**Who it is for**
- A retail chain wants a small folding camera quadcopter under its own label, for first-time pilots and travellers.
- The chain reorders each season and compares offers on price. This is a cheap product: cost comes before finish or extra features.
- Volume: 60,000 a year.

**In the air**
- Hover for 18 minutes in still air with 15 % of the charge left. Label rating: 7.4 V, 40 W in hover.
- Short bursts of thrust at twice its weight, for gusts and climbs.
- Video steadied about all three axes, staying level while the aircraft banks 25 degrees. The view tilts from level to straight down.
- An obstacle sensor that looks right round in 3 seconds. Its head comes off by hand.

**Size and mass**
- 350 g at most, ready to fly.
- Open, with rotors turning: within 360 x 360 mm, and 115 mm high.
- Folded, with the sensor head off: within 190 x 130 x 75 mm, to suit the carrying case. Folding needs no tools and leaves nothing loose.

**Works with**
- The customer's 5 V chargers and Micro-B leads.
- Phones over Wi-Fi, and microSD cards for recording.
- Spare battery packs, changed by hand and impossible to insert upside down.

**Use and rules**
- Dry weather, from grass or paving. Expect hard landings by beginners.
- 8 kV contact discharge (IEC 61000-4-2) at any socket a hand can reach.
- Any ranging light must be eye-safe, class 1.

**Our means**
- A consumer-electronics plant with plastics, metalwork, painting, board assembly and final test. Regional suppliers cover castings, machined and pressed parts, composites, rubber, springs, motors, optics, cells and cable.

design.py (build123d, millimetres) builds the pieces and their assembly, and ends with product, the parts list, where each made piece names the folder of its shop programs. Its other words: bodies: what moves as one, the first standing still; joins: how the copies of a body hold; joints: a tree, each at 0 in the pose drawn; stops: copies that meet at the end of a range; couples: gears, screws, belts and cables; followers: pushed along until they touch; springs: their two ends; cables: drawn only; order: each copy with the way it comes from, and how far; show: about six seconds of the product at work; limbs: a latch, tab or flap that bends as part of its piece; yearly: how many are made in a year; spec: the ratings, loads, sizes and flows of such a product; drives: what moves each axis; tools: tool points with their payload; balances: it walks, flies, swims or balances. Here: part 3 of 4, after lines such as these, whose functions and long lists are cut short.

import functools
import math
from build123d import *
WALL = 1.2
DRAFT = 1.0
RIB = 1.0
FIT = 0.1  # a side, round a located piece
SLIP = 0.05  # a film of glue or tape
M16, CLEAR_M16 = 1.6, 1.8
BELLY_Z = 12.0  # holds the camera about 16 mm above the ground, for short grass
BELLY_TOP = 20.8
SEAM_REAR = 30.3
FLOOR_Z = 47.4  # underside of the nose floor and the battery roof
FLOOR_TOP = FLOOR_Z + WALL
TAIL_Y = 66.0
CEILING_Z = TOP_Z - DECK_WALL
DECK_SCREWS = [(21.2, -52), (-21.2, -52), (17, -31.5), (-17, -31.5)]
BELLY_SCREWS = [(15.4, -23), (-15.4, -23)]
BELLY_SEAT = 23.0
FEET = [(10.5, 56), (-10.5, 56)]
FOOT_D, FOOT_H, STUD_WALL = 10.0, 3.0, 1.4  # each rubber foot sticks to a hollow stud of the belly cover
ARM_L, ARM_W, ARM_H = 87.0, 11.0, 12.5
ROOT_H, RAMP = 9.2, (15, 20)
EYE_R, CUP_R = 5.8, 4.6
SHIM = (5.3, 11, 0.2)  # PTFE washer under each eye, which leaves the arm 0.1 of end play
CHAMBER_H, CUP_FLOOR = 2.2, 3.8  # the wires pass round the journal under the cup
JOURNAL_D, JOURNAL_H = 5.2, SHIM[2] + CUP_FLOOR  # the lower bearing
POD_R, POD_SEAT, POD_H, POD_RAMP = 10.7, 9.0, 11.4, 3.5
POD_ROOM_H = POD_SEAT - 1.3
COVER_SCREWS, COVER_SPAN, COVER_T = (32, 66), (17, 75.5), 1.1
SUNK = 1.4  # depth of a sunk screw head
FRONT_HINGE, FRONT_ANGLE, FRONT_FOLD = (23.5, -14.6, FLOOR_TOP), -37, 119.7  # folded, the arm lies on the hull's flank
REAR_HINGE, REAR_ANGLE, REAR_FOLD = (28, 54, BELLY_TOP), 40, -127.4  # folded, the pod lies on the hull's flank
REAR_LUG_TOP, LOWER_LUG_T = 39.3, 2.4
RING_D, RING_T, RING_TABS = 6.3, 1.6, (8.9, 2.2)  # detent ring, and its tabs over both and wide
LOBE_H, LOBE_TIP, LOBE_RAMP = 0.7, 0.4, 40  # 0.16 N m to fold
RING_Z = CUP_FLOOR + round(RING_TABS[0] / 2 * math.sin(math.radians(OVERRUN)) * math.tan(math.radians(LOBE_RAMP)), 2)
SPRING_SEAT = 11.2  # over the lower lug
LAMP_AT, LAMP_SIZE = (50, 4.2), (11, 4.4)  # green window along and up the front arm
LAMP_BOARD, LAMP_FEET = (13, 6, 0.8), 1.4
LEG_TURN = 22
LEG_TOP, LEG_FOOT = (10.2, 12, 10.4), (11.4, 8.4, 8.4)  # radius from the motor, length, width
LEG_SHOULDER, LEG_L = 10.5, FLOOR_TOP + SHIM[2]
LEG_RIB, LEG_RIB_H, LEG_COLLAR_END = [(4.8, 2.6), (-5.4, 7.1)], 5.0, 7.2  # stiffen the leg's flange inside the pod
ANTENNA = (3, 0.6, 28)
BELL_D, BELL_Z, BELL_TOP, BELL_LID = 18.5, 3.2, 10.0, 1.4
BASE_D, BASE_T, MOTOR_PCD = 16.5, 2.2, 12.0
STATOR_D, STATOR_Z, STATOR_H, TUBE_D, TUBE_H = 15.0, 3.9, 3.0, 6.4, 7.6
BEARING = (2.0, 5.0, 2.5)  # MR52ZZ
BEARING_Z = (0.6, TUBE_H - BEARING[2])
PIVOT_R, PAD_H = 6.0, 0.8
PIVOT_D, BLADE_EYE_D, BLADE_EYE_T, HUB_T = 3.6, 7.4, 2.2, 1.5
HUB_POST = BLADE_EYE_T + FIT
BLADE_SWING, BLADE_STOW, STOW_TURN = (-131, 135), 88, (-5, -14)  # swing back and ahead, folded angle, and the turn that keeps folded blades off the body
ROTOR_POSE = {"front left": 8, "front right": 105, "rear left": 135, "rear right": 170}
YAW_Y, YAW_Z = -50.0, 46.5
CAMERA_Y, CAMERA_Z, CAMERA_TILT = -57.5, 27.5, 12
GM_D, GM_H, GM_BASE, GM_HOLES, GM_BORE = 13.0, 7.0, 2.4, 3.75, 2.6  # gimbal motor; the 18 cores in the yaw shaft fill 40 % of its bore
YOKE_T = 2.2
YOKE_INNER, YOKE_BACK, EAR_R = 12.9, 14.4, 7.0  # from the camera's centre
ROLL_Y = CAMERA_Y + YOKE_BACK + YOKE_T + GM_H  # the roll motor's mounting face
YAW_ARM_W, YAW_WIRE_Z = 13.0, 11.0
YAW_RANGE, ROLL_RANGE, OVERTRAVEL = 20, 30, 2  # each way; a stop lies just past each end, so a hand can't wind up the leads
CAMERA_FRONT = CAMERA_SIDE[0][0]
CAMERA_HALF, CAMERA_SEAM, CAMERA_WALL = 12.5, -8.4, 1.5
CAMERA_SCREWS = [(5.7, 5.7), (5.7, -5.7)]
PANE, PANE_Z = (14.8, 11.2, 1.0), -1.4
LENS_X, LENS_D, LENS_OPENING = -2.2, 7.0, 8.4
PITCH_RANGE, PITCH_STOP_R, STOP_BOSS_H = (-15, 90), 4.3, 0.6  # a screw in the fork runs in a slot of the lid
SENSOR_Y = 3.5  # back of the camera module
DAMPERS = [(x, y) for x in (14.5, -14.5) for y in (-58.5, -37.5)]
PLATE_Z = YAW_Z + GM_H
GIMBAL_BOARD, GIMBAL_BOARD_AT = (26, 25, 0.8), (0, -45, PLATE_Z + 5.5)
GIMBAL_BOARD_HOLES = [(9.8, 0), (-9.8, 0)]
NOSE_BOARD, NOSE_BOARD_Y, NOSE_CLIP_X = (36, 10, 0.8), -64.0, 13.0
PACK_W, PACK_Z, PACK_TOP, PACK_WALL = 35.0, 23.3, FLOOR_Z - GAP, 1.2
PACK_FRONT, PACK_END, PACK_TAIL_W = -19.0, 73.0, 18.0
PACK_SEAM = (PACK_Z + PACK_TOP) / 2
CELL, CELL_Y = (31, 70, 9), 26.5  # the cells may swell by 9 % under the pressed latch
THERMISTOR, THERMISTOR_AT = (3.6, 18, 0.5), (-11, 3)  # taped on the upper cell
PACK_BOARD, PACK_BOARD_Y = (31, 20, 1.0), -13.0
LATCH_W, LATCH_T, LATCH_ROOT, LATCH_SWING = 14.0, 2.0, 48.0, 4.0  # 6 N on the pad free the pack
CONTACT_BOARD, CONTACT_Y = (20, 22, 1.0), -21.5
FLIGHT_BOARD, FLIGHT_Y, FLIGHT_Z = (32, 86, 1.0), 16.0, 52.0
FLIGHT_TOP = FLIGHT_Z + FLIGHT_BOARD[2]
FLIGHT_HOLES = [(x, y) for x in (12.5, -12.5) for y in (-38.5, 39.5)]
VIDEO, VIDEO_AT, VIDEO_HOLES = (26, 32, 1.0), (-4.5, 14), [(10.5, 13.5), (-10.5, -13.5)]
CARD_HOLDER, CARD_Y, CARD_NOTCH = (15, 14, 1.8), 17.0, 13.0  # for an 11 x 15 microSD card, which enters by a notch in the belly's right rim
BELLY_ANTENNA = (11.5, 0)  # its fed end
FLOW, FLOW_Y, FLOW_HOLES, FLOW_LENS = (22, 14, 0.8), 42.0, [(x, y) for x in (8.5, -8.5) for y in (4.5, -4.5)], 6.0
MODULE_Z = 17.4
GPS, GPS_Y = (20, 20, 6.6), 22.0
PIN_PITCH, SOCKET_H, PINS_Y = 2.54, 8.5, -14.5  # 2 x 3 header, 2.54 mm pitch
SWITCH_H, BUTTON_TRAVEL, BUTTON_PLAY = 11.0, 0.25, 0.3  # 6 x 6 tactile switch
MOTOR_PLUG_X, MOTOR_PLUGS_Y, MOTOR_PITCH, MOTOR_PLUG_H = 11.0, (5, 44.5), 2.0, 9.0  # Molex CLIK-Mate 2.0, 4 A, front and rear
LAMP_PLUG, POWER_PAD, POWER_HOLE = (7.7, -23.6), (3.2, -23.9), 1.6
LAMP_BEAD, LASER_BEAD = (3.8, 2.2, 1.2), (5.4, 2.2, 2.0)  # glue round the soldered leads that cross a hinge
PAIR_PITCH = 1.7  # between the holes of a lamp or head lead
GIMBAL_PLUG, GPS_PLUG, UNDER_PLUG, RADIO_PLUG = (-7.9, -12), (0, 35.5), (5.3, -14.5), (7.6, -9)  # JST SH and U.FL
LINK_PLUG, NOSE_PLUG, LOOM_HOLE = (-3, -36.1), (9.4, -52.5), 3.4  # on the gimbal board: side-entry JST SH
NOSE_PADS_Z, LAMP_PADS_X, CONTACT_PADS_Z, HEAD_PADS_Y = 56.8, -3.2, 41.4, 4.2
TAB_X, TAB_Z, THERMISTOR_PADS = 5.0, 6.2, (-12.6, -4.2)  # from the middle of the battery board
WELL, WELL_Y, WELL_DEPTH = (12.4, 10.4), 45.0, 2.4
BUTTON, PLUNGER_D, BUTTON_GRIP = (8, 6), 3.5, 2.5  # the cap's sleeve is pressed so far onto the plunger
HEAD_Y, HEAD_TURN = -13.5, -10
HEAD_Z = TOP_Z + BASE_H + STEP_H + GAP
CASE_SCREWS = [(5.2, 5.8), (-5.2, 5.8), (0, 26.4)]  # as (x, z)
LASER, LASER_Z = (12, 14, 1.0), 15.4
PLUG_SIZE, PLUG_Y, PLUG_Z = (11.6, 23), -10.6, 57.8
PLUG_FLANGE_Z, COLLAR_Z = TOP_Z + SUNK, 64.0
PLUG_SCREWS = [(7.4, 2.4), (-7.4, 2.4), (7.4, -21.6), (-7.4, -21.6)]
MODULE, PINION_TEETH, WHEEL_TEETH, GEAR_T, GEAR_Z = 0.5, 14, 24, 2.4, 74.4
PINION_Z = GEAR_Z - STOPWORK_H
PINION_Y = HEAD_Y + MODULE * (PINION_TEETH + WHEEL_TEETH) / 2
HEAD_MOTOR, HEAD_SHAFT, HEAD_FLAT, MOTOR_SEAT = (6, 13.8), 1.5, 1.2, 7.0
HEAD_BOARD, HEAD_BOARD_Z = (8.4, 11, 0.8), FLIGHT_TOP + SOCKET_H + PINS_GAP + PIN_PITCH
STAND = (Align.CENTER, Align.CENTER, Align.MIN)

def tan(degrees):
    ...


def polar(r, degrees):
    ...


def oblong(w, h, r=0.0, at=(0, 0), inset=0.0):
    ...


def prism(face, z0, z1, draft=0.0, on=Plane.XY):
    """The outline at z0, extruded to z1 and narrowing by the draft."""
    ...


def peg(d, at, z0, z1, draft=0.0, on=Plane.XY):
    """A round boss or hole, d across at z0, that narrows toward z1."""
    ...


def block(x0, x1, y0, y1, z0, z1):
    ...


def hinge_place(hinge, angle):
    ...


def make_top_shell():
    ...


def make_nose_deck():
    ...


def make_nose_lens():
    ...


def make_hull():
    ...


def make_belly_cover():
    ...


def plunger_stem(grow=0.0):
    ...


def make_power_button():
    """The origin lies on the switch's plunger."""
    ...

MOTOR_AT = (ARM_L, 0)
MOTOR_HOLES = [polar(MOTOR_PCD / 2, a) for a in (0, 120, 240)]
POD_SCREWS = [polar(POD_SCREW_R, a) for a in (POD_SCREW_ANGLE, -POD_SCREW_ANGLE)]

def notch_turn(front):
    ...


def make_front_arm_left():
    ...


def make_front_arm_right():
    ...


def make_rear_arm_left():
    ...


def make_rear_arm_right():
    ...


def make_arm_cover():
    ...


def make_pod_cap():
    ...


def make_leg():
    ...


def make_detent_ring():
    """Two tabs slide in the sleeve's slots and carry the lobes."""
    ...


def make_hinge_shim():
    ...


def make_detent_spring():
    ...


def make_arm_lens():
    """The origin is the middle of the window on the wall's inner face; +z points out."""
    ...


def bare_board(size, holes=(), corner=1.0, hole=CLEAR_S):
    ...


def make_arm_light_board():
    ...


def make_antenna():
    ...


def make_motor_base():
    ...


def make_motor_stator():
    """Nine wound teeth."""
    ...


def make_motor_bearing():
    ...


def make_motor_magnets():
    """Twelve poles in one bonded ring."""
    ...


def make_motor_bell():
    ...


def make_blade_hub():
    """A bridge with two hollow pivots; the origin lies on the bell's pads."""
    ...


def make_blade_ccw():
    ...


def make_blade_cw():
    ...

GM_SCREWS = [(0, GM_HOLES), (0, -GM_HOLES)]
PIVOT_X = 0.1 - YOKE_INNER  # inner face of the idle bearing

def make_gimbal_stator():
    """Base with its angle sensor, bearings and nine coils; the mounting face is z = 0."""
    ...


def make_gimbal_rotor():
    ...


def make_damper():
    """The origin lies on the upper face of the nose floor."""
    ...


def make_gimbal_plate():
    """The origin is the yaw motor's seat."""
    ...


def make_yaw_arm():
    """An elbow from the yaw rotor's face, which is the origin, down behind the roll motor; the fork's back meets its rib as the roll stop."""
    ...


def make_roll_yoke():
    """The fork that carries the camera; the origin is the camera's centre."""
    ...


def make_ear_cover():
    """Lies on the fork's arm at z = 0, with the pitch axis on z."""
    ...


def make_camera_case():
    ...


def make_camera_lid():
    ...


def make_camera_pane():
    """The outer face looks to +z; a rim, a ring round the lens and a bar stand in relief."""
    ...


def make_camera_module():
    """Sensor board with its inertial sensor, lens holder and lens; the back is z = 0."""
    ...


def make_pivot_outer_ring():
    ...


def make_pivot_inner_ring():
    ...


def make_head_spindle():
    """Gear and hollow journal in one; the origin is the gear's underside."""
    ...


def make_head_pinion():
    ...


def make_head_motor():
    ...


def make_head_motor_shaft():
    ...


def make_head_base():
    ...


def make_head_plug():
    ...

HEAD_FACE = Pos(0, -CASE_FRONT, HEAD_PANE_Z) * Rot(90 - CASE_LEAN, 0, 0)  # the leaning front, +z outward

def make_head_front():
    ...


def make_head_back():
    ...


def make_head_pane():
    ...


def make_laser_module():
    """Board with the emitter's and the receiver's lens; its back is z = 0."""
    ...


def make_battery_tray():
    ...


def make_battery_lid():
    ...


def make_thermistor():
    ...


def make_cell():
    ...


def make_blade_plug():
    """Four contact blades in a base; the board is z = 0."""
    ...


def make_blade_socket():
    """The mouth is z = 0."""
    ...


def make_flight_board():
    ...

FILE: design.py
def make_gimbal_board():
    with BuildPart() as board:
        add(bare_board(GIMBAL_BOARD, GIMBAL_BOARD_HOLES, 2))
        add(peg(LOOM_HOLE, (0, YAW_Y - GIMBAL_BOARD_AT[1]), 0, GIMBAL_BOARD[2]), mode=Mode.SUBTRACT)  # the gimbal's leads come up here
    return board.part


def make_nose_board():
    return bare_board(NOSE_BOARD)


def make_contact_board():
    return bare_board(CONTACT_BOARD)


def make_battery_board():
    return bare_board(PACK_BOARD)


def make_head_board():
    return bare_board(HEAD_BOARD)


def make_video_module():
    edge, card, (long, wide, high) = -VIDEO[0] / 2, CARD_Y - VIDEO_AT[1], CARD_HOLDER
    with BuildPart() as module:
        add(bare_board(VIDEO, VIDEO_HOLES))
        add([block(3, 12, -9, 10, VIDEO[2], VIDEO[2] + 2.4), block(-2, 9, -15, -11, VIDEO[2], VIDEO[2] + 2.9), block(0, 7, 11.5, 15, VIDEO[2], VIDEO[2] + 2.9)])  # shield and two sockets
        add(block(edge, edge + long, card - wide / 2, card + wide / 2, VIDEO[2], VIDEO[2] + high))
        add(block(edge, edge + long - 2, card - 5.6, card + 5.6, VIDEO[2] + 0.4, VIDEO[2] + 1.5), mode=Mode.SUBTRACT)
    return module.part


def make_flow_module():
    with BuildPart() as module:
        add(bare_board(FLOW, FLOW_HOLES))
        add([block(-4, 4, -4, 4, -2.4, 0), peg(FLOW_LENS, (0, 0), BELLY_Z + 0.4 - MODULE_Z, 0), block(-4, 4, -6.5, -2.5, FLOW[2], FLOW[2] + 2.9)])
    return module.part


def make_gps_module():
    """The taped face of the patch antenna is z = 0."""
    with BuildPart() as module:
        add([prism(oblong(GPS[0] - 2, GPS[1] - 2, 1.5), 0, -4), block(-GPS[0] / 2, GPS[0] / 2, -GPS[1] / 2, GPS[1] / 2, -4, -4.8), block(-7, 7, -8, 5, -4.8, -GPS[2])])
    return module.part


def pin_places():
    return GridLocations(PIN_PITCH, PIN_PITCH, 2, 3)


def make_head_socket():
    with BuildPart() as socket:
        Box(2 * PIN_PITCH, 3 * PIN_PITCH, SOCKET_H, align=STAND)
        with Locations((0, 0, 2)), pin_places():
            Box(0.7, 0.7, SOCKET_H, align=STAND, mode=Mode.SUBTRACT)
        chamfer([e for way in socket.faces().sort_by(Axis.Z)[-1].inner_wires() for e in way.edges()], 0.4)
    return socket.part


def make_head_pins():
    with BuildPart() as header:
        Box(2 * PIN_PITCH, 3 * PIN_PITCH, PIN_PITCH, align=STAND)
        with Locations((0, 0, -6)), pin_places():
            Box(0.64, 0.64, 6, align=STAND)
        chamfer(header.edges().group_by(Axis.Z)[0], 0.2)
    return header.part


def make_switch_body():
    with BuildPart() as body:
        Box(6, 6, 3.5, align=STAND)
        add([peg(PLUNGER_D + FIT, (0, 0), 2, 3.5), peg(PLUNGER_D + 1.2, (0, 0), 2, 3)], mode=Mode.SUBTRACT)
    return body.part


def make_switch_plunger():
    with BuildPart() as plunger:
        add([plunger_stem(), peg(PLUNGER_D + 1, (0, 0), 2 + BUTTON_TRAVEL, 3)])
    return plunger.part


def glue_bead(size, leads):
    with BuildPart() as bead:
        add(prism(oblong(*size[:2], 1), 0, size[2]))
        fillet(bead.edges().group_by(Axis.Z)[-1], 0.5)
        with GridLocations(PAIR_PITCH, 1, leads, 1):
            Cylinder(0.35, size[2], align=STAND, mode=Mode.SUBTRACT)
    return bead.part


def make_lamp_strain_relief():
    return glue_bead(LAMP_BEAD, 2)


def make_laser_strain_relief():
    return glue_bead(LASER_BEAD, 3)


def make_foot():
    with BuildPart() as foot:
        add(peg(FOOT_D, (0, 0), 0, -FOOT_H, 12))
        fillet(foot.edges().group_by(Axis.Z)[0], 0.9)
    return foot.part


def screw(d, length, head, high, point):
    """A pan head screw with a cross recess; the head bears on z = 0."""
    with BuildPart() as piece:
        Cylinder(head / 2, high, align=STAND)
        fillet(piece.edges().group_by(Axis.Z)[-1], high * 0.45)
        add(peg(d, (0, 0), 0, point - length))
        add(peg(d, (0, 0), point - length, -length, 38))
        with Locations((0, 0, high)):
            for turn in (0, 90):
                Box(head * 0.55, d * 0.25, high, rotation=(0, 0, turn), mode=Mode.SUBTRACT)
    return piece.part


def make_tapping_screw(d=1.4, length=4):
    return screw(d, length, round(1.9 * d, 1), round(0.83 * d, 2), 0.5 * d)


def make_machine_screw(length=3):
    return screw(M16, length, 3.2, 1.3, 0.2)


# ---------------------------------------------------------------- Places

DOWN, HOME = Rot(180, 0, 0), Location()
CORNERS = list(ROTOR_POSE)
SIDES = [1, -1, 1, -1]
FOLDING = [f"{corner} arm" for corner in CORNERS]
FOLDS = [FRONT_FOLD, -FRONT_FOLD, REAR_FOLD, -REAR_FOLD]
SPINS = [-1, 1, 1, -1]  # seen from above; diagonal rotors turn alike
LUGS = [hinge_place((side * x, y, z), angle if side > 0 else 180 - angle) for (x, y, z), angle in ((FRONT_HINGE, FRONT_ANGLE), (REAR_HINGE, REAR_ANGLE)) for side in (1, -1)]
ARMS = [at * Pos(0, 0, SHIM[2]) for at in LUGS]
PODS = [at * Pos(*MOTOR_AT) * Rot(0, 0, turn) for at, turn in zip(ARMS, (LEG_TURN, -LEG_TURN, 0, 0))]
MOTORS = [at * Pos(*MOTOR_AT, POD_SEAT) for at in ARMS]
BELLS = [Pos(at.position) * Rot(0, 0, ROTOR_POSE[corner]) for at, corner in zip(MOTORS, CORNERS)]
HUBS = [at * Pos(0, 0, BELL_TOP + PAD_H) for at in BELLS]
BLADES = [[at * Rot(0, 0, turn) * Pos(PIVOT_R, 0, (HUB_POST - BLADE_EYE_T) / 2) for turn in (0, 180)] for at in HUBS]
LAMP_Y = ARM_W / 2 - WALL - LAMP_AT[1] * tan(DRAFT)
LAMPS = [at * Pos(LAMP_AT[0], -side * LAMP_Y, LAMP_AT[1]) * Rot(side * (90 - DRAFT), 0, 0) for at, side in zip(ARMS[:2], SIDES)]
LAMP_BOARDS = [at * Pos(0, 0, -RIB - LAMP_FEET - LAMP_BOARD[2]) for at in LAMPS]
LEG_TAPER = math.degrees(math.atan((LEG_TOP[2] - LEG_FOOT[2]) / 2 / (LEG_L - 2 * WALL)))
ANTENNAS = [PODS[0] * Pos(LEG_FOOT[0] - 0.3, LEG_TOP[2] / 2 - WALL - ANTENNA[1] / 2 - SLIP / 2, -WALL) * Rot(180 - LEG_TAPER, 0, 0),  # the radio's, in the left leg
            Pos(*BELLY_ANTENNA, BELLY_Z + WALL + SLIP + ANTENNA[1] / 2) * Rot(-90, 0, 0)]  # the video link's, beside its module

PLATE = Pos(0, YAW_Y, PLATE_Z)
YAW_MOTOR = PLATE * Rot(0, 180, 0)
ROLL_MOTOR = Pos(0, ROLL_Y, CAMERA_Z) * Rot(90, 0, 0)
FORK = Pos(0, CAMERA_Y, CAMERA_Z)
CAMERA = FORK * Rot(CAMERA_TILT, 0, 0)
LEFTWARD, RIGHTWARD = Plane.YZ.location, Plane.YZ.location * DOWN
PITCH_STATOR = FORK * Pos(YOKE_INNER, 0, 0) * RIGHTWARD * Rot(0, 0, 90)

GIMBAL_STATORS = [YAW_MOTOR, ROLL_MOTOR, PITCH_STATOR]
GIMBAL_ROTORS = [YAW_MOTOR, ROLL_MOTOR * Rot(0, 0, 90), CAMERA * Pos(YOKE_INNER, 0, 0) * RIGHTWARD]
IDLER = FORK * Pos(PIVOT_X, 0, 0) * RIGHTWARD
FORWARD, BACKWARD = Rot(90, 0, 0), Rot(-90, 0, 0)
HEAD = Pos(0, HEAD_Y, HEAD_Z) * Rot(0, 0, HEAD_TURN)
PINION_TURN = Rot(0, 0, -HEAD_TURN * WHEEL_TEETH / PINION_TEETH)
HEAD_DRIVE = Pos(0, PINION_Y, PLUG_Z + WALL)
FLIGHT = Pos(0, FLIGHT_Y, FLIGHT_Z)
SWITCH = Pos(0, WELL_Y, FLIGHT_TOP)
VIDEO_PLACE = Pos(*VIDEO_AT, MODULE_Z)
CELL_Z = [PACK_Z + PACK_WALL + SLIP + k * (CELL[2] + SLIP) for k in range(3)]  # under each cell, and over both


def each(piece, places):
    return [at * piece for at in places]


def holes(place, points, z, way=HOME):
    return [place * Pos(x, y, z) * way for x, y in points]


if __name__ == "__main__":
    short_screw, long_screw = make_tapping_screw(1.4, 4), make_tapping_screw(1.4, 5)
    shell_screw, gimbal_screw, motor_screw = make_tapping_screw(1.7, 6), make_machine_screw(4), make_machine_screw(3)
    assembly = Compound(children=[
        HOME * make_hull(),  # Hull-1
        HOME * make_top_shell(),  # Top shell-1
        HOME * make_nose_deck(),  # Nose deck-1
        HOME * make_nose_lens(),  # Nose lens-1
        HOME * make_belly_cover(),  # Belly cover-1
        *each(make_foot(), holes(HOME, FEET, FOOT_H)),  # Foot
        *each(shell_screw, holes(HOME, DECK_SCREWS, FLOOR_Z, DOWN)),  # Deck screw
        *each(shell_screw, holes(HOME, BELLY_SCREWS, BELLY_SEAT, DOWN)),  # Belly screw
        SWITCH * Pos(0, 0, SWITCH_H) * make_power_button(),  # Power button-1
        ARMS[0] * make_front_arm_left(),  # Front arm left-1
        ARMS[1] * make_front_arm_right(),  # Front arm right-1
        ARMS[2] * make_rear_arm_left(),  # Rear arm left-1
        ARMS[3] * make_rear_arm_right(),  # Rear arm right-1
        *each(make_arm_cover(), ARMS),  # Arm cover
        *each(long_screw, [at * Pos(x, 0, SUNK) * DOWN for at in ARMS for x in COVER_SCREWS]),  # Cover screw
        *each(make_leg(), PODS[:2]),  # Leg
        *each(make_pod_cap(), PODS[2:]),  # Pod cap
        *each(long_screw, [s for at in PODS for s in holes(at, POD_SCREWS, SUNK - WALL, DOWN)]),  # Pod screw
        *each(make_antenna(), ANTENNAS),  # Antenna
        *each(make_arm_lens(), LAMPS),  # Arm lens
        *each(make_arm_light_board(), LAMP_BOARDS),  # Arm light board
        *each(make_lamp_strain_relief(), [at * Pos(LAMP_PADS_X, 0) * Rot(180, 0, 90) for at in LAMP_BOARDS]),  # Lamp strain relief
        *each(make_hinge_shim(), LUGS),  # Hinge shim
        *each(make_detent_ring(), [at * Pos(0, 0, RING_Z) for at in ARMS]),  # Detent ring
        *each(make_detent_spring(), [at * Pos(0, 0, RING_Z + RING_T) for at in ARMS]),  # Detent spring
        *each(make_tapping_screw(1.7, 10), [at * Pos(0, 0, -WALL) * DOWN for at in LUGS[:2]]),  # Front hinge screw
        *each(make_tapping_screw(1.7, 18), [at * Pos(0, 0, REAR_LUG_TOP - SUNK - BELLY_TOP) for at in LUGS[2:]]),  # Rear hinge screw
        *each(make_motor_base(), MOTORS),  # Motor base
        *each(make_motor_stator(), MOTORS),  # Motor stator
        *each(make_motor_bearing(), [at * Pos(0, 0, z) for at in MOTORS for z in BEARING_Z]),  # Motor bearing
        *each(make_motor_bell(), BELLS),  # Motor bell
        *each(make_motor_magnets(), BELLS),  # Motor magnets
        *each(motor_screw, [s for at in MOTORS for s in holes(at, MOTOR_HOLES, POD_ROOM_H - POD_SEAT, DOWN)]),  # Motor screw
        *each(make_blade_hub(), HUBS),  # Blade hub
        *each(make_machine_screw(6), [at * Pos(side * PIVOT_R, 0, HUB_POST + HUB_T) for at in HUBS for side in (1, -1)]),  # Hub screw
        *each(make_blade_cw(), BLADES[0] + BLADES[3]),  # Blade CW
        *each(make_blade_ccw(), BLADES[1] + BLADES[2]),  # Blade CCW
        *each(make_damper(), holes(HOME, DAMPERS, FLOOR_TOP)),  # Damper
        PLATE * make_gimbal_plate(),  # Gimbal plate-1
        *each(make_gimbal_stator(), GIMBAL_STATORS),  # Gimbal stator
        *each(make_gimbal_rotor(), GIMBAL_ROTORS),  # Gimbal rotor
        *each(gimbal_screw, [s for at in GIMBAL_STATORS for s in holes(at, GM_SCREWS, -YOKE_T, DOWN)]),  # Stator screw
        *each(gimbal_screw, [s for at in GIMBAL_ROTORS[:2] for s in holes(at, GM_SCREWS, GM_H + YOKE_T)]),  # Rotor screw
        *each(motor_screw, holes(GIMBAL_ROTORS[2], GM_SCREWS, GM_H + WALL)),  # Pitch screw
        Pos(0, YAW_Y, YAW_Z) * make_yaw_arm(),  # Yaw arm-1
        FORK * make_roll_yoke(),  # Roll yoke-1
        *each(make_ear_cover(), [FORK * way * Pos(0, 0, YOKE_INNER + YOKE_T) for way in (LEFTWARD, RIGHTWARD)]),  # Ear cover
        IDLER * make_pivot_outer_ring(),  # Pivot outer ring-1
        IDLER * make_pivot_inner_ring(),  # Pivot inner ring-1
        IDLER * Pos(0, 0, BEARING[2]) * make_tapping_screw(2, 6.5),  # Pivot screw-1
        FORK * Pos(-YOKE_INNER - YOKE_T - STOP_BOSS_H, PITCH_STOP_R, 0) * RIGHTWARD * long_screw,  # Stop screw-1
        CAMERA * make_camera_case(),  # Camera case-1
        CAMERA * make_camera_lid(),  # Camera lid-1
        *each(long_screw, holes(CAMERA * LEFTWARD, CAMERA_SCREWS, CAMERA_SEAM - COVER_T, DOWN)),  # Camera screw
        CAMERA * Pos(0, CAMERA_FRONT + 0.5, PANE_Z) * FORWARD * make_camera_pane(),  # Camera pane-1
        CAMERA * Pos(LENS_X, SENSOR_Y - SLIP, PANE_Z) * FORWARD * make_camera_module(),  # Camera module-1
        Pos(*GIMBAL_BOARD_AT) * make_gimbal_board(),  # Gimbal board-1
        FLIGHT * make_flight_board(),  # Flight board-1
        *each(short_screw, holes(FLIGHT, FLIGHT_HOLES, FLIGHT_BOARD[2]) + holes(Pos(*GIMBAL_BOARD_AT), GIMBAL_BOARD_HOLES, GIMBAL_BOARD[2])),  # Board screw
        SWITCH * make_switch_body(),  # Switch body-1
        SWITCH * make_switch_plunger(),  # Switch plunger-1
        Pos(0, PINS_Y, FLIGHT_TOP) * make_head_socket(),  # Head socket-1
        Pos(0, NOSE_BOARD_Y, FLOOR_TOP + NOSE_BOARD[1] / 2) * FORWARD * make_nose_board(),  # Nose board-1
        Pos(0, CONTACT_Y - CONTACT_BOARD[2], FLOOR_Z - CONTACT_BOARD[1] / 2) * BACKWARD * make_contact_board(),  # Contact board-1
        Pos(0, CONTACT_Y, PACK_SEAM) * BACKWARD * make_blade_plug(),  # Blade plug-1
        VIDEO_PLACE * make_video_module(),  # Video module-1
        Pos(0, FLOW_Y, MODULE_Z) * make_flow_module(),  # Flow module-1
        *each(short_screw, holes(VIDEO_PLACE, VIDEO_HOLES, VIDEO[2]) + holes(Pos(0, FLOW_Y, MODULE_Z), FLOW_HOLES, FLOW[2])),  # Module screw
        Pos(0, GPS_Y, CEILING_Z - SLIP) * make_gps_module(),  # GPS module-1
        HOME * make_battery_tray(),  # Battery tray-1
        HOME * make_battery_lid(),  # Battery lid-1
        *each(make_cell(), [Pos(0, CELL_Y, z) for z in CELL_Z[:2]]),  # Cell
        Pos(*THERMISTOR_AT, CELL_Z[2]) * make_thermistor(),  # Thermistor-1
        Pos(0, PACK_BOARD_Y + PACK_BOARD[2], PACK_SEAM) * FORWARD * make_battery_board(),  # Battery board-1
        Pos(0, PACK_FRONT, PACK_SEAM) * BACKWARD * make_blade_socket(),  # Blade socket-1
        HOME * make_head_base(),  # Head base-1
        HOME * make_head_plug(),  # Head plug-1
        *each(short_screw, holes(HOME, PLUG_SCREWS, PLUG_FLANGE_Z, DOWN)),  # Plug screw
        Pos(0, PINS_Y, HEAD_BOARD_Z) * make_head_board(),  # Head board-1
        Pos(0, PINS_Y, HEAD_BOARD_Z - PIN_PITCH) * make_head_pins(),  # Head pins-1
        Pos(0, PINS_Y - HEAD_PADS_Y, HEAD_BOARD_Z + HEAD_BOARD[2]) * make_laser_strain_relief(),  # Laser strain relief-1
        HEAD_DRIVE * make_head_motor(),  # Head motor-1
        HEAD_DRIVE * PINION_TURN * make_head_motor_shaft(),  # Head motor shaft-1
        Pos(0, PINION_Y, PINION_Z) * PINION_TURN * make_head_pinion(),  # Head pinion-1
        HEAD * Pos(0, 0, GEAR_Z - HEAD_Z) * make_head_spindle(),  # Head spindle-1
        HEAD * make_head_front(),  # Head front-1
        HEAD * make_head_back(),  # Head back-1
        *each(long_screw, holes(HEAD * FORWARD, CASE_SCREWS, -COVER_T, DOWN)),  # Head screw
        HEAD * HEAD_FACE * Pos(0, 0, -0.3) * make_head_pane(),  # Head pane-1
        HEAD * Pos(0, -SLIP, LASER_Z) * FORWARD * make_laser_module(),  # Laser module-1
    ])


# ---------------------------------------------------------------- Product

def xyz(place, x=0.0, y=0.0, z=0.0):
    return [round(v, 3) for v in (place * Pos(x, y, z)).position]


def way_of(place, x=0.0, y=0.0, z=0.0):
    return [round(a - b, 4) for a, b in zip((place * Pos(x, y, z)).position, place.position)]


def some(name, count, group=0):
    """The copies of one piece that belong to that group."""
    return [f"{name}-{group * count + k + 1}" for k in range(count)]


def made(name, material, finish, **more):
    return name, {"folder": name.lower().replace(" ", "_"), "material": material, "finish": finish, **more}


def bought(name, what, material, finish, grams, **more):
    return name, {"bought": what, "material": material, "finish": finish, "grams": grams, **more}


def tapped(points, z0, z1):
    return [{"male": False, "d": M16, "pitch": 0.35, "from": [x, y, z0], "to": [x, y, z1]} for x, y in points]


GREY, BLACK = "#4a4f57 plastic", "#1c1e23 plastic"
MOTOR = "brushless outrunner motor 1503, 2600 KV, 7.4 V, 4.5 A, shaft 2"
GIMBAL_MOTOR = "brushless gimbal motor 1003, 7.4 V, 0.3 A, hollow shaft 2.6, with ball bearings, magnetic angle sensor and six loose cores"
GEAR_MOTOR = "micro stepper motor 6 mm with planetary gear 136:1, two phases, 5 V, 120 ohm, 20 steps, 45 rpm"
TACT = "tactile switch 6 x 6 x 11, surface mount, 1.6 N"
ARM_NAMES = [f"{end} arm {side}-1" for end in ("Front", "Rear") for side in ("left", "right")]
BLADE_NAMES = [some("Blade CW", 2), some("Blade CCW", 2), some("Blade CCW", 2, 1), some("Blade CW", 2, 1)]
LOWER_LUGS = ["Hull-1", "Hull-1", "Belly cover-1", "Belly cover-1"]
UP, UNDER, LEFT, RIGHT, AHEAD, ASTERN = [0, 0, 1], [0, 0, -1], [1, 0, 0], [-1, 0, 0], [0, -1, 0], [0, 1, 0]

pieces = dict([
    *[made(name, "ABS", GREY) for name in ("Hull", "Top shell", "Belly cover", "Head front", "Head back")],
    made("Nose deck", "ABS", "#d4d6d8 paint"),
    made("Nose lens", "PC", "#4d52d6 plastic"),
    *[made(name, "PC-ABS", GREY) for name in ("Front arm left", "Front arm right", "Rear arm left", "Rear arm right", "Arm cover", "Leg", "Pod cap", "Battery lid")],
    made("Battery tray", "PC-ABS", GREY, set=True),
    made("Arm lens", "PC", "#4fd67a plastic"),
    made("Detent ring", "acetal (POM)", "white plastic"),
    made("Detent spring", "stainless steel 304", "stainless steel"),
    made("Blade hub", "PA6-GF30", GREY),
    *[made(name, "PA6-GF30", "#6a6e74 plastic") for name in ("Blade CW", "Blade CCW")],
    made("Damper", "silicone", "black rubber"),
    *[made(name, "PC-ABS", BLACK) for name in ("Gimbal plate", "Yaw arm", "Roll yoke", "Head plug")],
    *[made(name, "ABS", BLACK) for name in ("Ear cover", "Camera case", "Camera lid", "Power button", "Head base")],
    made("Camera pane", "PC", "clear"),
    made("Head pane", "PC", "#6f6a66 plastic"),
    made("Head spindle", "acetal (POM)", "white plastic"),
    made("Head pinion", "PA6", "white plastic"),
    *[made(name, "FR4", "green") for name in ("Flight board", "Gimbal board", "Nose board", "Arm light board", "Contact board", "Battery board", "Head board")],
    bought("Motor base", MOTOR, "aluminium", "aluminium", 1.1, threads=tapped(MOTOR_HOLES, 0, BASE_T)),
    bought("Motor stator", MOTOR, "copper on silicon steel", "copper", 3.6),
    bought("Motor bearing", MOTOR, "bearing steel", "steel", 0.2),
    bought("Motor bell", MOTOR, "aluminium and steel", "aluminium", 2.9, threads=tapped([(PIVOT_R, 0), (-PIVOT_R, 0)], BELL_TOP + PAD_H, BELL_TOP - BELL_LID)),
    bought("Motor magnets", MOTOR, "NdFeB", "nickel", 1.3),
    bought("Gimbal stator", GIMBAL_MOTOR, "aluminium, copper and steel", "black anodised", 1.9, threads=tapped(GM_SCREWS, 0, GM_BASE)),
    bought("Gimbal rotor", GIMBAL_MOTOR, "aluminium and NdFeB", "black anodised", 1.8, threads=tapped(GM_SCREWS, GM_H, GM_H - 2.3)),
    bought("Pivot outer ring", "ball bearing MR52ZZ, 2 x 5 x 2.5", "bearing steel", "steel", 0.13),
    bought("Pivot inner ring", "ball bearing MR52ZZ, 2 x 5 x 2.5", "bearing steel", "steel", 0.07),
    bought("Head motor", GEAR_MOTOR, "steel and plastic", "steel", 1.3),
    bought("Head motor shaft", GEAR_MOTOR, "steel", "steel", 0.1),
    bought("Switch body", TACT, "PA66 and steel", "black plastic", 0.2),
    bought("Switch plunger", TACT, "PA66", "black plastic", 0.1),
    bought("Head socket", "board-to-board socket 2 x 3, 2.54 mm pitch, surface mount, 8.5 mm high", "PBT and brass", "black plastic", 0.5),
    bought("Head pins", "board-to-board plug 2 x 3, 2.54 mm pitch, surface mount", "PBT and brass", "black plastic", 0.35),
    bought("Blade plug", "battery blade connector, plug, 4 blades, 25 A", "PA66 and brass", "brass", 0.6),
    bought("Blade socket", "battery blade connector, socket, 4 ways, 25 A", "PA66 and bronze", "black plastic", 0.8),
    bought("Cell", "lithium polymer pouch cell 903170, 3.7 V, 2000 mAh, 10 C", "foil pouch, lithium polymer", "silver foil", 37),
    bought("Thermistor", "film NTC thermistor 100 k, B 4100, with two leads", "polyimide", "#b0702a plastic", 0.05),
    bought("Hinge shim", "ptfe washer M5, 5.3 x 11 x 0.2", "PTFE", "white plastic", 0.03),
    bought("Camera module", "camera module, 120 degree lens, with inertial sensor, 3.3 V 0.5 W", "glass, plastic and FR4", "black plastic", 2.2),
    bought("Video module", "5 GHz Wi-Fi video module with two camera inputs and surge-clamped microSD slot, 5 V 2 W", "FR4 and tinplate", "green", 6.5),
    bought("Flow module", "optical flow and 1080p bottom camera module, 5 V 0.4 W", "FR4, plastic and glass", "green", 2),
    bought("GPS module", "GPS and compass module, 18 mm patch antenna, 5 V 0.2 W", "ceramic and FR4", "#c9a27a plastic", 8),
    bought("Laser module", "laser ranging module, class 1, 20 m, serial output, 5 V 0.3 W", "FR4, plastic and glass", "black plastic", 2.5),
    bought("Antenna", "dual-band strip antenna 2.4 and 5 GHz, 28 x 3", "FR4", "black plastic", 0.3),
    *[bought(name, "neutral-cure silicone adhesive, one bead", "silicone", "white rubber", 0.03) for name in ("Lamp strain relief", "Laser strain relief")],
    bought("Foot", "self-adhesive rubber foot 10 x 3, 1.5 kg", "polyurethane rubber", "black rubber", 0.2),
    *[(name, {"bought": size}) for size, names in {
        "TAPPING 1.4x4": ("Board screw", "Module screw", "Plug screw"), "TAPPING 1.4x5": ("Cover screw", "Pod screw", "Camera screw", "Head screw", "Stop screw"),
        "TAPPING 1.7x6": ("Deck screw", "Belly screw"), "TAPPING 1.7x10": ("Front hinge screw",), "TAPPING 1.7x18": ("Rear hinge screw",), "TAPPING 2x6.5": ("Pivot screw",),
        "ISO7045 M1.6x3": ("Motor screw", "Pitch screw"), "ISO7045 M1.6x4": ("Stator screw", "Rotor screw"), "ISO7045 M1.6x6": ("Hub screw",)}.items() for name in names],  # the M1.6 screws are bought with a nylon locking patch
])

bodies = {
    "frame": ["Hull-1"],
    "yaw arm": ["Yaw arm-1", "Gimbal rotor-1", "Gimbal stator-2", *some("Rotor screw", 2), *some("Stator screw", 2, 1)],
    "roll yoke": ["Roll yoke-1", "Gimbal rotor-2", "Gimbal stator-3", *some("Rotor screw", 2, 1), *some("Stator screw", 2, 2), *some("Ear cover", 2), "Pivot outer ring-1", "Stop screw-1"],
    "camera": ["Camera case-1", "Camera lid-1", "Camera pane-1", "Camera module-1", "Gimbal rotor-3", *some("Pitch screw", 2), *some("Camera screw", 2), "Pivot inner ring-1", "Pivot screw-1"],
    "head": ["Head spindle-1", "Head front-1", "Head back-1", "Head pane-1", "Laser module-1", *some("Head screw", 3)],
    "head pinion": ["Head pinion-1", "Head motor shaft-1"],
    "battery": ["Battery tray-1", "Battery lid-1", *some("Cell", 2), "Thermistor-1", "Battery board-1", "Blade socket-1"],
    "button": ["Power button-1", "Switch plunger-1"],
}
joins = [
    ["GPS module-1", "Top shell-1", "glue"], ["Cell-1", "Battery tray-1", "glue"], ["Cell-2", "Cell-1", "glue"],
    ["Thermistor-1", "Cell-2", "glue"], ["Antenna-1", "Leg-1", "glue"], ["Antenna-2", "Belly cover-1", "glue"],  # double-sided tape
    ["Battery lid-1", "Battery tray-1", "weld"],  # ultrasonic, on a step joint; the tray is moulded with the energy director
    ["Power button-1", "Switch plunger-1", "press"], ["Laser strain relief-1", "Head board-1", "glue"],
    ["Nose lens-1", "Nose deck-1", "glue"], ["Nose board-1", "Hull-1", "glue"], *[[foot, "Belly cover-1", "glue"] for foot in some("Foot", 2)],
    ["Switch body-1", "Flight board-1", "solder"], ["Head socket-1", "Flight board-1", "solder"], ["Blade plug-1", "Contact board-1", "solder"],
    ["Blade socket-1", "Battery board-1", "solder"],
    ["Camera pane-1", "Camera case-1", "glue"], ["Camera module-1", "Camera case-1", "glue"], ["Pivot outer ring-1", "Roll yoke-1", "glue"], *[[cover, "Roll yoke-1", "glue"] for cover in some("Ear cover", 2)],
    ["Head plug-1", "Top shell-1", "snap"], ["Head motor-1", "Head plug-1", "glue"], ["Head pinion-1", "Head motor shaft-1", "press"], ["Head pins-1", "Head board-1", "solder"],
    ["Head board-1", "Head plug-1", "glue"], ["Head pane-1", "Head front-1", "glue"], ["Laser module-1", "Head back-1", "glue"],
]
joints = [
    {"name": "gimbal yaw", "type": "hinge", "on": "frame", "moves": "yaw arm", "at": xyz(PLATE), "axis": UP, "range": [-YAW_RANGE, YAW_RANGE]},
    {"name": "gimbal roll", "type": "hinge", "on": "yaw arm", "moves": "roll yoke", "at": xyz(FORK), "axis": ASTERN, "range": [-ROLL_RANGE, ROLL_RANGE]},
    {"name": "gimbal pitch", "type": "hinge", "on": "roll yoke", "moves": "camera", "at": xyz(FORK), "axis": LEFT, "range": [end - CAMERA_TILT for end in PITCH_RANGE]},
    {"name": "head turn", "type": "hinge", "on": "frame", "moves": "head", "at": xyz(HEAD), "axis": UP, "range": [-180 - HEAD_TURN, 180 - HEAD_TURN]},
    {"name": "head pinion", "type": "hinge", "on": "frame", "moves": "head pinion", "at": xyz(HEAD_DRIVE), "axis": UP},
    {"name": "battery", "type": "slide", "on": "frame", "moves": "battery", "at": [0, PACK_FRONT, PACK_SEAM], "axis": ASTERN, "range": [0, TAIL_Y - PACK_FRONT + 2],
     "comes_out": True, "after": {"battery latch": LATCH_SWING}, "holds_by": ["Battery lid-1", "Hull-1"]},
    {"name": "power button", "type": "slide", "on": "frame", "moves": "button", "at": xyz(SWITCH), "axis": UNDER, "range": [0, BUTTON_TRAVEL], "holds_by": ["Switch plunger-1", "Switch body-1"]},
]
stops = [{"joint": "battery", "at": 0, "between": ["Blade socket-1", "Blade plug-1"]},
         *[{"joint": "power button", "at": end, "between": ["Switch plunger-1", "Switch body-1"]} for end in (0, BUTTON_TRAVEL)]]
drives = [*[{"joint": f"gimbal {axis}", "by": [f"Gimbal stator-{k}", f"Gimbal rotor-{k}"], "rated": 0.003, "peak": 0.005, "speed": 100} for k, axis in enumerate(("yaw", "roll", "pitch"), 1)],
          {"joint": "head turn", "by": ["Head motor-1", "Head motor shaft-1"], "rated": 0.008, "peak": 0.012, "speed": 150}]
followers, springs, arm_steps, rotor_steps = [], [], [], []


def stowed(k):
    """Rotor and blade angles that lay both blades of a rotor back along its arm."""
    heading = math.degrees(math.atan2(*way_of(ARMS[k], 1)[1::-1]))
    turn = (heading + 90 + SIDES[k] * STOW_TURN[k // 2] - ROTOR_POSE[CORNERS[k]]) % 360
    return {f"{CORNERS[k]} rotor": round(turn, 1), f"{CORNERS[k]} blade 1": BLADE_STOW, f"{CORNERS[k]} blade 2": -BLADE_STOW}


def put(copies, way=None, travel=20, **more):
    return {"put": copies if isinstance(copies, list) else [copies], **({"from": way, "travel": travel} if way else {}), **more}


def group(name, steps, way=None, travel=20, **more):
    return [{"group": name, "steps": steps}, put("@" + name, way, travel, **more)]


for k, corner in enumerate(CORNERS):
    n, at, front, fold = k + 1, ARMS[k], k < 2, f"{corner} fold"
    fixed = [f"Motor base-{n}", f"Motor stator-{n}", *some("Motor bearing", 2, k)]
    turning = [f"Motor bell-{n}", f"Motor magnets-{n}"]
    lid = f"Leg-{n}" if front else f"Pod cap-{n - 2}"
    lamp = [f"Arm lens-{n}", f"Arm light board-{n}", f"Lamp strain relief-{n}"]
    bodies[f"{corner} arm"] = [ARM_NAMES[k], f"Arm cover-{n}", lid, *fixed, *some("Cover screw", 2, k), *some("Pod screw", 2, k), *some("Motor screw", 3, k), *(lamp if front else []), *([] if k else ["Antenna-1"])]
    bodies[f"{corner} rotor"] = [*turning, f"Blade hub-{n}", *some("Hub screw", 2, k)]
    bodies[f"{corner} detent"] = [f"Detent ring-{n}"]
    first = {**stowed(k), **({**stowed(k + 2), f"{CORNERS[k + 2]} fold": FOLDS[k + 2]} if front else {})}
    joints += [{"name": fold, "type": "hinge", "on": "frame", "moves": f"{corner} arm", "at": xyz(at), "axis": UP, "range": sorted([0, FOLDS[k]]), "after": first, "lifted": True,
                "holds_by": [f"Detent ring-{n}", ARM_NAMES[k]]},
               {"name": f"{corner} detent", "type": "slide", "on": "frame", "moves": f"{corner} detent", "at": xyz(at, z=RING_Z), "axis": UP, "range": [-FIT, round(CUP_FLOOR + LOBE_H - RING_Z + FIT, 2)]},
               {"name": f"{corner} rotor", "type": "hinge", "on": f"{corner} arm", "moves": f"{corner} rotor", "at": xyz(MOTORS[k]), "axis": UP}]
    for j, (name, place) in enumerate(zip(BLADE_NAMES[k], BLADES[k]), 1):
        bodies[f"{corner} blade {j}"] = [name]
        joints.append({"name": f"{corner} blade {j}", "type": "hinge", "on": f"{corner} rotor", "moves": f"{corner} blade {j}", "at": xyz(place), "axis": UP, "range": sorted(SPINS[k] * end for end in BLADE_SWING), "holds_by": "load"})
    stops += [{"joint": fold, "at": end, "between": [ARM_NAMES[k], other]} for end, other in ((0, LOWER_LUGS[k]), (FOLDS[k], "Hull-1"))]
    followers.append({"joint": f"{corner} detent", "between": [f"Detent ring-{n}", ARM_NAMES[k]], "toward": -1})
    springs.append({"copy": f"Detent spring-{n}", "from": [f"{corner} detent", xyz(at, z=RING_Z + RING_T)], "to": ["frame", xyz(LUGS[k], z=SPRING_SEAT)]})
    drives.append({"joint": f"{corner} rotor", "by": [f"Motor stator-{n}", f"Motor bell-{n}"], "rated": 0.011, "peak": 0.016, "speed": 84000})
    steps = [put(ARM_NAMES[k]), put(fixed + turning, UP), put(some("Motor screw", 3, k), UNDER)]
    if front:
        joins += [[lamp[0], ARM_NAMES[k], "glue"], [lamp[1], lamp[0], "glue"], [lamp[2], lamp[1], "glue"]]
        steps += group(f"{corner} lamp", [put(lamp[0]), put(lamp[1], way_of(LAMPS[k], z=-1), 5), put(lamp[2], in_place="poured")], path=[way_of(LAMPS[k], z=-2), [0, 0, -12]])
    steps += [put(f"Arm cover-{n}", UNDER), put(some("Cover screw", 2, k), UNDER)]
    steps += [put(lid, UNDER)] if k else group(f"{corner} leg", [put(lid), put("Antenna-1", way_of(ANTENNAS[0], z=-1), 35)], UNDER)
    arm_steps += group(f"{corner} arm", [*steps, put(some("Pod screw", 2, k), UNDER)], UP, 30)
    rotor_steps += [put(BLADE_NAMES[k], UP), put(f"Blade hub-{n}", UP), put(some("Hub screw", 2, k), UP)]

gimbal_motor = lambda k: [f"Gimbal stator-{k}", f"Gimbal rotor-{k}"]
camera_steps = [put("Camera case-1"), put(gimbal_motor(3), LEFT), put(some("Pitch screw", 2), RIGHT), put("Camera module-1", RIGHT), put("Camera lid-1", RIGHT),
                put(some("Camera screw", 2), RIGHT), put("Camera pane-1", way_of(CAMERA, y=-1))]
gimbal_steps = [put("Roll yoke-1"), put(gimbal_motor(2), ASTERN), put(some("Rotor screw", 2, 1), AHEAD, 30),
                *group("yaw arm", [put("Yaw arm-1"), put(gimbal_motor(1), UP), put(some("Rotor screw", 2), UNDER, 30)], ASTERN, 30), put(some("Stator screw", 2, 1), ASTERN),
                *group("camera", camera_steps, AHEAD, 30), put(some("Stator screw", 2, 2), LEFT),
                put(["Pivot outer ring-1", "Pivot inner ring-1"], RIGHT), put(["Pivot screw-1", "Stop screw-1"], RIGHT), put("Ear cover-1", LEFT), put("Ear cover-2", RIGHT)]
head_steps = [put("Head base-1"), put("Head spindle-1", UNDER),
              *group("head plug", [put("Head plug-1"), *group("head board", [put("Head board-1"), put("Head pins-1", UNDER), put("Laser strain relief-1", in_place="poured")], UP, 25), put(["Head motor-1", "Head motor shaft-1"], UP), put("Head pinion-1", UP)], UNDER),
              put(some("Plug screw", 4), UNDER), *group("head back", [put("Head back-1"), put("Laser module-1", way_of(HEAD, y=-1))], way_of(HEAD, y=1)),
              put("Head front-1", way_of(HEAD, y=-1)), put(some("Head screw", 3), way_of(HEAD, y=1)), put("Head pane-1", way_of(HEAD * HEAD_FACE, z=1))]
battery_steps = [put("Battery tray-1"), put("Cell-1", UP), put("Cell-2", UP), put("Thermistor-1", UP), *group("battery board", [put("Battery board-1"), put("Blade socket-1", AHEAD)], UP, 25), put("Battery lid-1", UP)]
order = [
    put("Hull-1"), *group("contacts", [put("Contact board-1"), put("Blade plug-1", ASTERN)], UNDER, 35),
    *group("belly", [put("Belly cover-1"), put(["Video module-1", "Flow module-1", "Antenna-2"], UP), put(some("Module screw", 6), UP), put(some("Foot", 2), UNDER)], UNDER), put(some("Belly screw", 2), UNDER),
    *group("flight board", [put("Flight board-1"), put("Head socket-1", UP), put(["Switch body-1", "Switch plunger-1"], UP), put("Power button-1", UP)], UP), put(some("Board screw", 4), UP),
    put(some("Damper", 4), UP), put("Gimbal plate-1", UP), *group("gimbal", gimbal_steps, UNDER, 45), put(some("Stator screw", 2), UP),
    put("Gimbal board-1", UP), put(["Board screw-5", "Board screw-6"], UP), put("Nose board-1", UP),
    put(some("Hinge shim", 4), UP), *arm_steps, put(some("Detent ring", 4), UP), put(some("Detent spring", 4), UP),
    *group("top shell", [put("Top shell-1"), put("GPS module-1", UNDER, 45)], UP, 50), put(some("Front hinge screw", 2), UNDER), put(some("Rear hinge screw", 2), UP, 45),
    *group("nose deck", [put("Nose deck-1"), put("Nose lens-1", path=[[0, 4, 0], [0, 0, -15]])], UP, 25), put(some("Deck screw", 4), UNDER),
    *rotor_steps, *group("head", head_steps, UP, 25), *group("battery", battery_steps, ASTERN, 95),
]


def cable(d, finish, corners):
    """A cable through corners (body, point), with every bend rounded; from a folding arm to the frame it hangs in a free bow."""
    in_arm = sum(body in FOLDING for body, _ in corners)
    if 0 < in_arm < len(corners):
        return {"d": d, "finish": finish, "through": [spot for part in (corners[:in_arm], corners[in_arm:]) for spot in cable(d, finish, part)["through"]]}
    points = [Vector(*p) for _, p in corners]
    ways = [(b - a).normalized() for a, b in zip(points, points[1:])]
    spot = lambda body, p, way: [body, [round(v, 2) for v in p], [round(v, 3) for v in way]]
    through = [spot(corners[0][0], points[0], ways[0])]
    for k in range(1, len(points) - 1):
        room = min((points[k] - points[k + step]).length * (0.48 if 0 < k + step < len(points) - 1 else 0.95) for step in (-1, 1))
        reach = min(max(4 * d * tan(ways[k - 1].get_angle(ways[k]) / 2), 1.2), room)
        through += [spot(corners[k][0], points[k] - ways[k - 1] * reach, ways[k - 1]), spot(corners[k][0], points[k] + ways[k] * reach, ways[k])]
    return {"d": d, "finish": finish, "through": [*through, spot(corners[-1][0], points[-1], ways[-1])]}


def twin(corners, start=(0.5, 0, 0), end=(0.5, 0, 0), side=1, apart=1):
    """A red and a black core side by side; start, end: from the middle to the red one's terminals; they keep that distance for the first so many points."""
    shifts = [*[start] * apart, *[(side * 0.2, 0.2, 0.2)] * (len(corners) - 2 - apart), end, end]
    return [cable(CORE, f"{colour} rubber", [(body, tuple(Vector(*p) + Vector(*shift) * way)) for (body, p), shift in zip(corners, shifts)]) for way, colour in ((1, "red"), (-1, "black"))]


def run(body, points, place=HOME, mirror_x=1, mirror_y=1):
    return [(body, xyz(place, mirror_x * x, mirror_y * y, z)) for x, y, z in points]


def through_arm(k, points):
    return run(f"{CORNERS[k]} arm", points, ARMS[k], 1, SIDES[k])


def round_journal(k, r, z):
    """Under the neck's ribs, round the journal at that radius, and out by the notch, which turns with the arm."""
    notch, lane = notch_turn(k < 2), r - (JOURNAL_D / 2 + CUP_R) / 2
    y = math.copysign(1, notch) * 1.6 * lane
    chamber = [(*polar(r + 0.15, notch * share), z) for share in (0.27, 0.5, 0.73)]
    return through_arm(k, [(25.6, y, z + 1.3), (16.6, y, z + 1.3), (13.8, y, z), (5.4, y, z), *chamber, (*polar(r + 0.3, notch * (0.96 - 0.08 * lane)), z), (*polar(EYE_R, notch * (1 - 0.1 * lane)), z)])


def core(corners, offset):
    """The way of one core of a loom: offset lies square to the first run, and is carried round every bend."""
    points, offset = [Vector(*p) for _, p in corners], Vector(*offset)
    ways = [(b - a).normalized() for a, b in zip(points, points[1:])]
    through = [points[0] + offset]
    for point, before, after in zip(points[1:], ways, [*ways[1:], ways[-1]]):
        mitre = (before + after).normalized()
        through.append(point + offset - before * (offset.dot(mitre) / before.dot(mitre)))
        offset -= mitre * (2 * offset.dot(mitre))
    return [(body, tuple(point)) for (body, _), point in zip(corners, through)]


# Supply rails of the flight board:
#   VBAT 7.4 V, 18 A at most, from the pack's protection board by the blade connector, the contact board with its 25 A fuse, and two leads
#   VSW 7.4 V, from VBAT through a 3 A fuse and a transistor that the power button turns on and the processor holds on: the 5 V rail, and by a 1.1 A resettable fuse the gimbal board
#   5 V, 1.5 A, current-limited step-down from VSW: video, flow and GPS modules; by a 0.35 A resettable fuse the head, by a 0.1 A one the arm lamps
#   3.3 V, 0.3 A, from 5 V: processor, four speed controllers, inertial sensor, barometer, radio; the gimbal board makes its own 3.3 V for the camera and the angle sensors
# Rotor motors: a sensorless controller and six transistors each on the flight board, which reports its speed; three leads through the arm and its hinge to a latching plug.
#   The crimped contacts pass the motor's seat before they get their housing. Without 3.3 V resistors hold every gate off.
# Gimbal motors, their angle sensors and the camera: three drivers on the gimbal board; six loose cores each through the hollow shafts, to four plugs.
# Head motor: two bridges on the head board, which the processor enables and chops, homed on the gears' stop; laser module: a serial line of its own through the hollow spindle; both by the six-pin plug.
# Video: the gimbal camera by way of both boards, and the flow module by a lead of its own, to the video module's two inputs.
# Nose lamps: from the gimbal board. Arm lamps: switched on the flight board.
# A press of 1 s makes the processor stop the rotors and let VSW go; pulling the pack is the hard stop.
# At 3 s a timer fed from VBAT turns VSW off, over the processor's hold and until the button is let go, so a hung processor can't keep the rotors turning.
# Clamp diodes to ground, rated for 8 kV contact discharge, stand beside each socket that a hand can reach, one on every contact but ground:
#   5.5 V working on the charging socket and the head socket, 10 V on the pack's blade socket; the video module brings its own for the microSD slot.
MAIN, LEAD, COAX, CORE, FINE = 2.0, 0.8, 0.6, 0.5, 0.39  # MAIN is 20 AWG, LEAD 26 AWG, FINE 36 AWG
HOLE = PAIR_PITCH / 2
LOOP_Z = FLIGHT_TOP + MOTOR_PLUG_H + 3
INNER_LANE, OUTER_LANE = JOURNAL_D / 2 + LEAD / 2 + FIT, CUP_R - LEAD / 2 - 2 * FIT
RISER_X = 19.7  # between the battery bay and the top shell

BOW_Z = (FLOOR_TOP + ROOT_H, SEAM_REAR - WALL)  # where the free bow from a front and a rear hinge ends
cables = []
for k in range(4):  # each lead is held abreast of the middle of its notch's swing, so it is no longer folded than open, and bows between
    for j, (colour, lane, low) in enumerate((("black", INNER_LANE, 0.5), ("white", INNER_LANE, 1.35), ("red", OUTER_LANE, 0.5))):
        y, z, pin = 0.9 * (1 - j), (3.3, 4.2, 5.1)[j], MOTOR_PLUGS_Y[k // 2] + (j - 1) * MOTOR_PITCH
        lead = through_arm(k, [(ARM_L - 7.2, y, POD_SEAT + STATOR_Z - 0.05), (ARM_L - 7.5, y, z), (COVER_SCREWS[1] + 4, 2.7, z), (COVER_SCREWS[0] - 1, 2.7, z)]) + round_journal(k, lane, low)
        if k < 2:
            inside = [*[(12.6 + 0.9 * j, FRONT_HINGE[1], level) for level in (BOW_Z[0], LOOP_Z - 1)], (MOTOR_PLUG_X + j - 1, -6, LOOP_Z), (MOTOR_PLUG_X, pin, LOOP_Z)]
        else:
            inside = [*[(RISER_X, REAR_HINGE[1] + 0.9 * (1 - j), level) for level in (BOW_Z[1], FLIGHT_Z)], (16.4, pin + 2, LOOP_Z - 4), (13.6, pin, LOOP_Z), (MOTOR_PLUG_X, pin, LOOP_Z)]
        cables.append(cable(LEAD, f"{colour} rubber", lead + run("frame", [*inside, (MOTOR_PLUG_X, pin, FLIGHT_TOP)], HOME, SIDES[k])))
for k in range(2):
    side = SIDES[k]
    cables += twin(through_arm(k, [*[(LAMP_AT[0] + LAMP_PADS_X, y, LAMP_AT[1]) for y in (-1, 2.2)], (LAMP_AT[0] - 9, 1.4, 5.4), (COVER_SCREWS[0] + 2, 2.7, 6), (COVER_SCREWS[0] - 2, 2.7, 6)]) + round_journal(k, OUTER_LANE, 1.7)
                   + run("frame", [*[(15.5, FRONT_HINGE[1], level) for level in (BOW_Z[0], LOOP_Z - 3.5)], (*LAMP_PLUG, LOOP_Z - 3.5), (*LAMP_PLUG, FLIGHT_TOP)], HOME, side), (0, 0, side * HOLE), side=side, apart=2)
cables.append(cable(COAX, "grey rubber", run(f"{CORNERS[0]} arm", [(LEG_FOOT[0] - 0.3, 3.4, -WALL), (LEG_FOOT[0] - 1.2, 2, LEG_RIB_H + 0.7), (0, 2.6, LEG_RIB_H + 0.7)], PODS[0])
                    + through_arm(0, [(ARM_L - 9, 2.9, LEG_RIB_H + 0.7), (COVER_SCREWS[1] + 5, 3.5, 6.8), (COVER_SCREWS[0] - 1, 3.3, 6.8)]) + round_journal(0, OUTER_LANE, 1.2)
                    + run("frame", [*[(11.7, FRONT_HINGE[1], level) for level in (BOW_Z[0], LOOP_Z - 4)], (*RADIO_PLUG, LOOP_Z - 4), (*RADIO_PLUG, FLIGHT_TOP + 1.2)])))
cables.append(cable(COAX, "grey rubber", run("frame", [xyz(ANTENNAS[1]), (BELLY_ANTENNA[0], -5, BELLY_Z + 2), (BELLY_ANTENNA[0], -5, MODULE_Z + 2), xyz(VIDEO_PLACE, 11, -13, VIDEO[2] + 0.3)])))
for side, colour in ((1, "red"), (-1, "black")):
    cables.append(cable(MAIN, f"{colour} rubber", run("frame", [(POWER_PAD[0], CONTACT_Y - CONTACT_BOARD[2] - 0.8, CONTACT_PADS_Z), (*POWER_PAD, FLOOR_Z), (*POWER_PAD, FLIGHT_Z)], HOME, side)))
    for level in (-1, 1):  # cell tabs
        cables.append(cable(LEAD, "nickel", run("battery", [(side * TAB_X, y, PACK_SEAM + level * TAB_Z) for y in (CELL_Y - CELL[1] / 2, PACK_BOARD_Y + PACK_BOARD[2])])))
MOUTH_Y, MOUTH_Z = UNDER_PLUG[1] - 2.6, FLIGHT_Z - 1.5  # of the two plugs under the flight board
GIMBAL_TOP = GIMBAL_BOARD_AT[2] + GIMBAL_BOARD[2]
SIDE_Z = GIMBAL_TOP + 1.5  # of the gimbal board's two side-entry plugs
HEAD_TOP = HEAD_BOARD_Z + HEAD_BOARD[2]
FILM_Z, PADS_Z, BEHIND_Y = CELL_Z[2] + THERMISTOR[2] / 2, PACK_SEAM + THERMISTOR_PADS[1], PACK_BOARD_Y + PACK_BOARD[2]
cables += [  # video module, flow module and its video lead, GPS module, gimbal board, nose lamps, laser module, head motor and thermistor
    *twin(run("frame", [(3, VIDEO_AT[1] - 15, MODULE_Z + 2.6), (7, -16, 20.5), (7, -25.6, 22.4), (7, -25.6, MOUTH_Z), (UNDER_PLUG[0], MOUTH_Y, MOUTH_Z), (*UNDER_PLUG, FLIGHT_Z - 0.1)])),
    *twin(run("frame", [(-2, FLOW_Y - 6.5, MODULE_Z + 2.4), (-11.6, 28, 21.8), (-11.6, -6, 21.8), (-7.8, -16, 20.5), (-7.8, -25.4, 22.4), (-7.8, -25.4, MOUTH_Z),
                        (-UNDER_PLUG[0], MOUTH_Y, MOUTH_Z), (-UNDER_PLUG[0], UNDER_PLUG[1], FLIGHT_Z - 0.1)])),
    *twin(run("frame", [(1, y, MODULE_Z + 2.4) for y in (FLOW_Y - 6.5, VIDEO_AT[1] + 16, VIDEO_AT[1] + 15)])),
    *twin(run("frame", [(-8.5, GPS_Y + 7, CEILING_Z - 4.85), (-8.5, GPS_Y + 7, 59), (-8.5, GPS_PLUG[1], 59), (-4, GPS_PLUG[1], 61), (*GPS_PLUG, 61), (*GPS_PLUG, FLIGHT_TOP)])),
    *twin(run("frame", [(*LINK_PLUG, GIMBAL_TOP + 0.1), (LINK_PLUG[0], LINK_PLUG[1] + 3, SIDE_Z), (LINK_PLUG[0], -28.5, SIDE_Z), (GIMBAL_PLUG[0], -26, 64.5), (*GIMBAL_PLUG, 62), (*GIMBAL_PLUG, FLIGHT_TOP)]), end=(0, 0.5, 0)),
    *twin(run("frame", [(0, NOSE_BOARD_Y, NOSE_PADS_Z), (0, -61, NOSE_PADS_Z), (13, -60.5, 59), (17.4, -57.5, 60.5), (17.4, NOSE_PLUG[1], SIDE_Z), (NOSE_PLUG[0] + 3, NOSE_PLUG[1], SIDE_Z), (*NOSE_PLUG, GIMBAL_TOP + 0.1)]), (HOLE, 0, 0), (0, 0.5, 0)),
    *twin(run("head", [(0, -SLIP, LASER_Z - 4), (0, 3, LASER_Z - 4), (0, 3, 8), (0, 0, 5.5), (0, 0, -3)], HEAD)
          + run("frame", [(0, HEAD_Y, GEAR_Z - 2), (0, PINS_Y - HEAD_PADS_Y, 68), (0, PINS_Y - HEAD_PADS_Y, HEAD_TOP)]), (-0.5, 0, 0), (-PAIR_PITCH, 0, 0), -1),
    *twin(run("frame", [(0, PINION_Y - HEAD_MOTOR[0] / 2, 69), (0, PINS_Y + HEAD_PADS_Y, 69), (0, PINS_Y + HEAD_PADS_Y, HEAD_TOP)]), end=(HOLE, 0, 0)),
    *twin(run("battery", [(THERMISTOR_AT[0], THERMISTOR_AT[1] - THERMISTOR[1] / 2, FILM_Z), (THERMISTOR_AT[0], BEHIND_Y + 2, FILM_Z + 0.5),
                          (THERMISTOR_PADS[0], BEHIND_Y + 2, PADS_Z), (THERMISTOR_PADS[0], BEHIND_Y, PADS_Z)]), end=(HOLE, 0, 0)),
]
BEHIND_ARM, EAR_X, LOOM_Z = ROLL_Y + YOKE_T + 2.2, YOKE_INNER + YOKE_T + 1.2, GIMBAL_TOP + 4.8
down_the_shaft = run("frame", [(0, YAW_Y, GIMBAL_TOP + 1), (0, YAW_Y, PLATE_Z + YOKE_T)])
down_the_arm = down_the_shaft + run("yaw arm", [(0, YAW_Y, YAW_Z - 5.2), (0, YAW_Y + 3.4, YAW_Z - 5.6), (0, YAW_Y + 5.4, CAMERA_Z + YAW_WIRE_Z), (0, BEHIND_ARM, CAMERA_Z + YAW_WIRE_Z), (0, BEHIND_ARM, CAMERA_Z)])
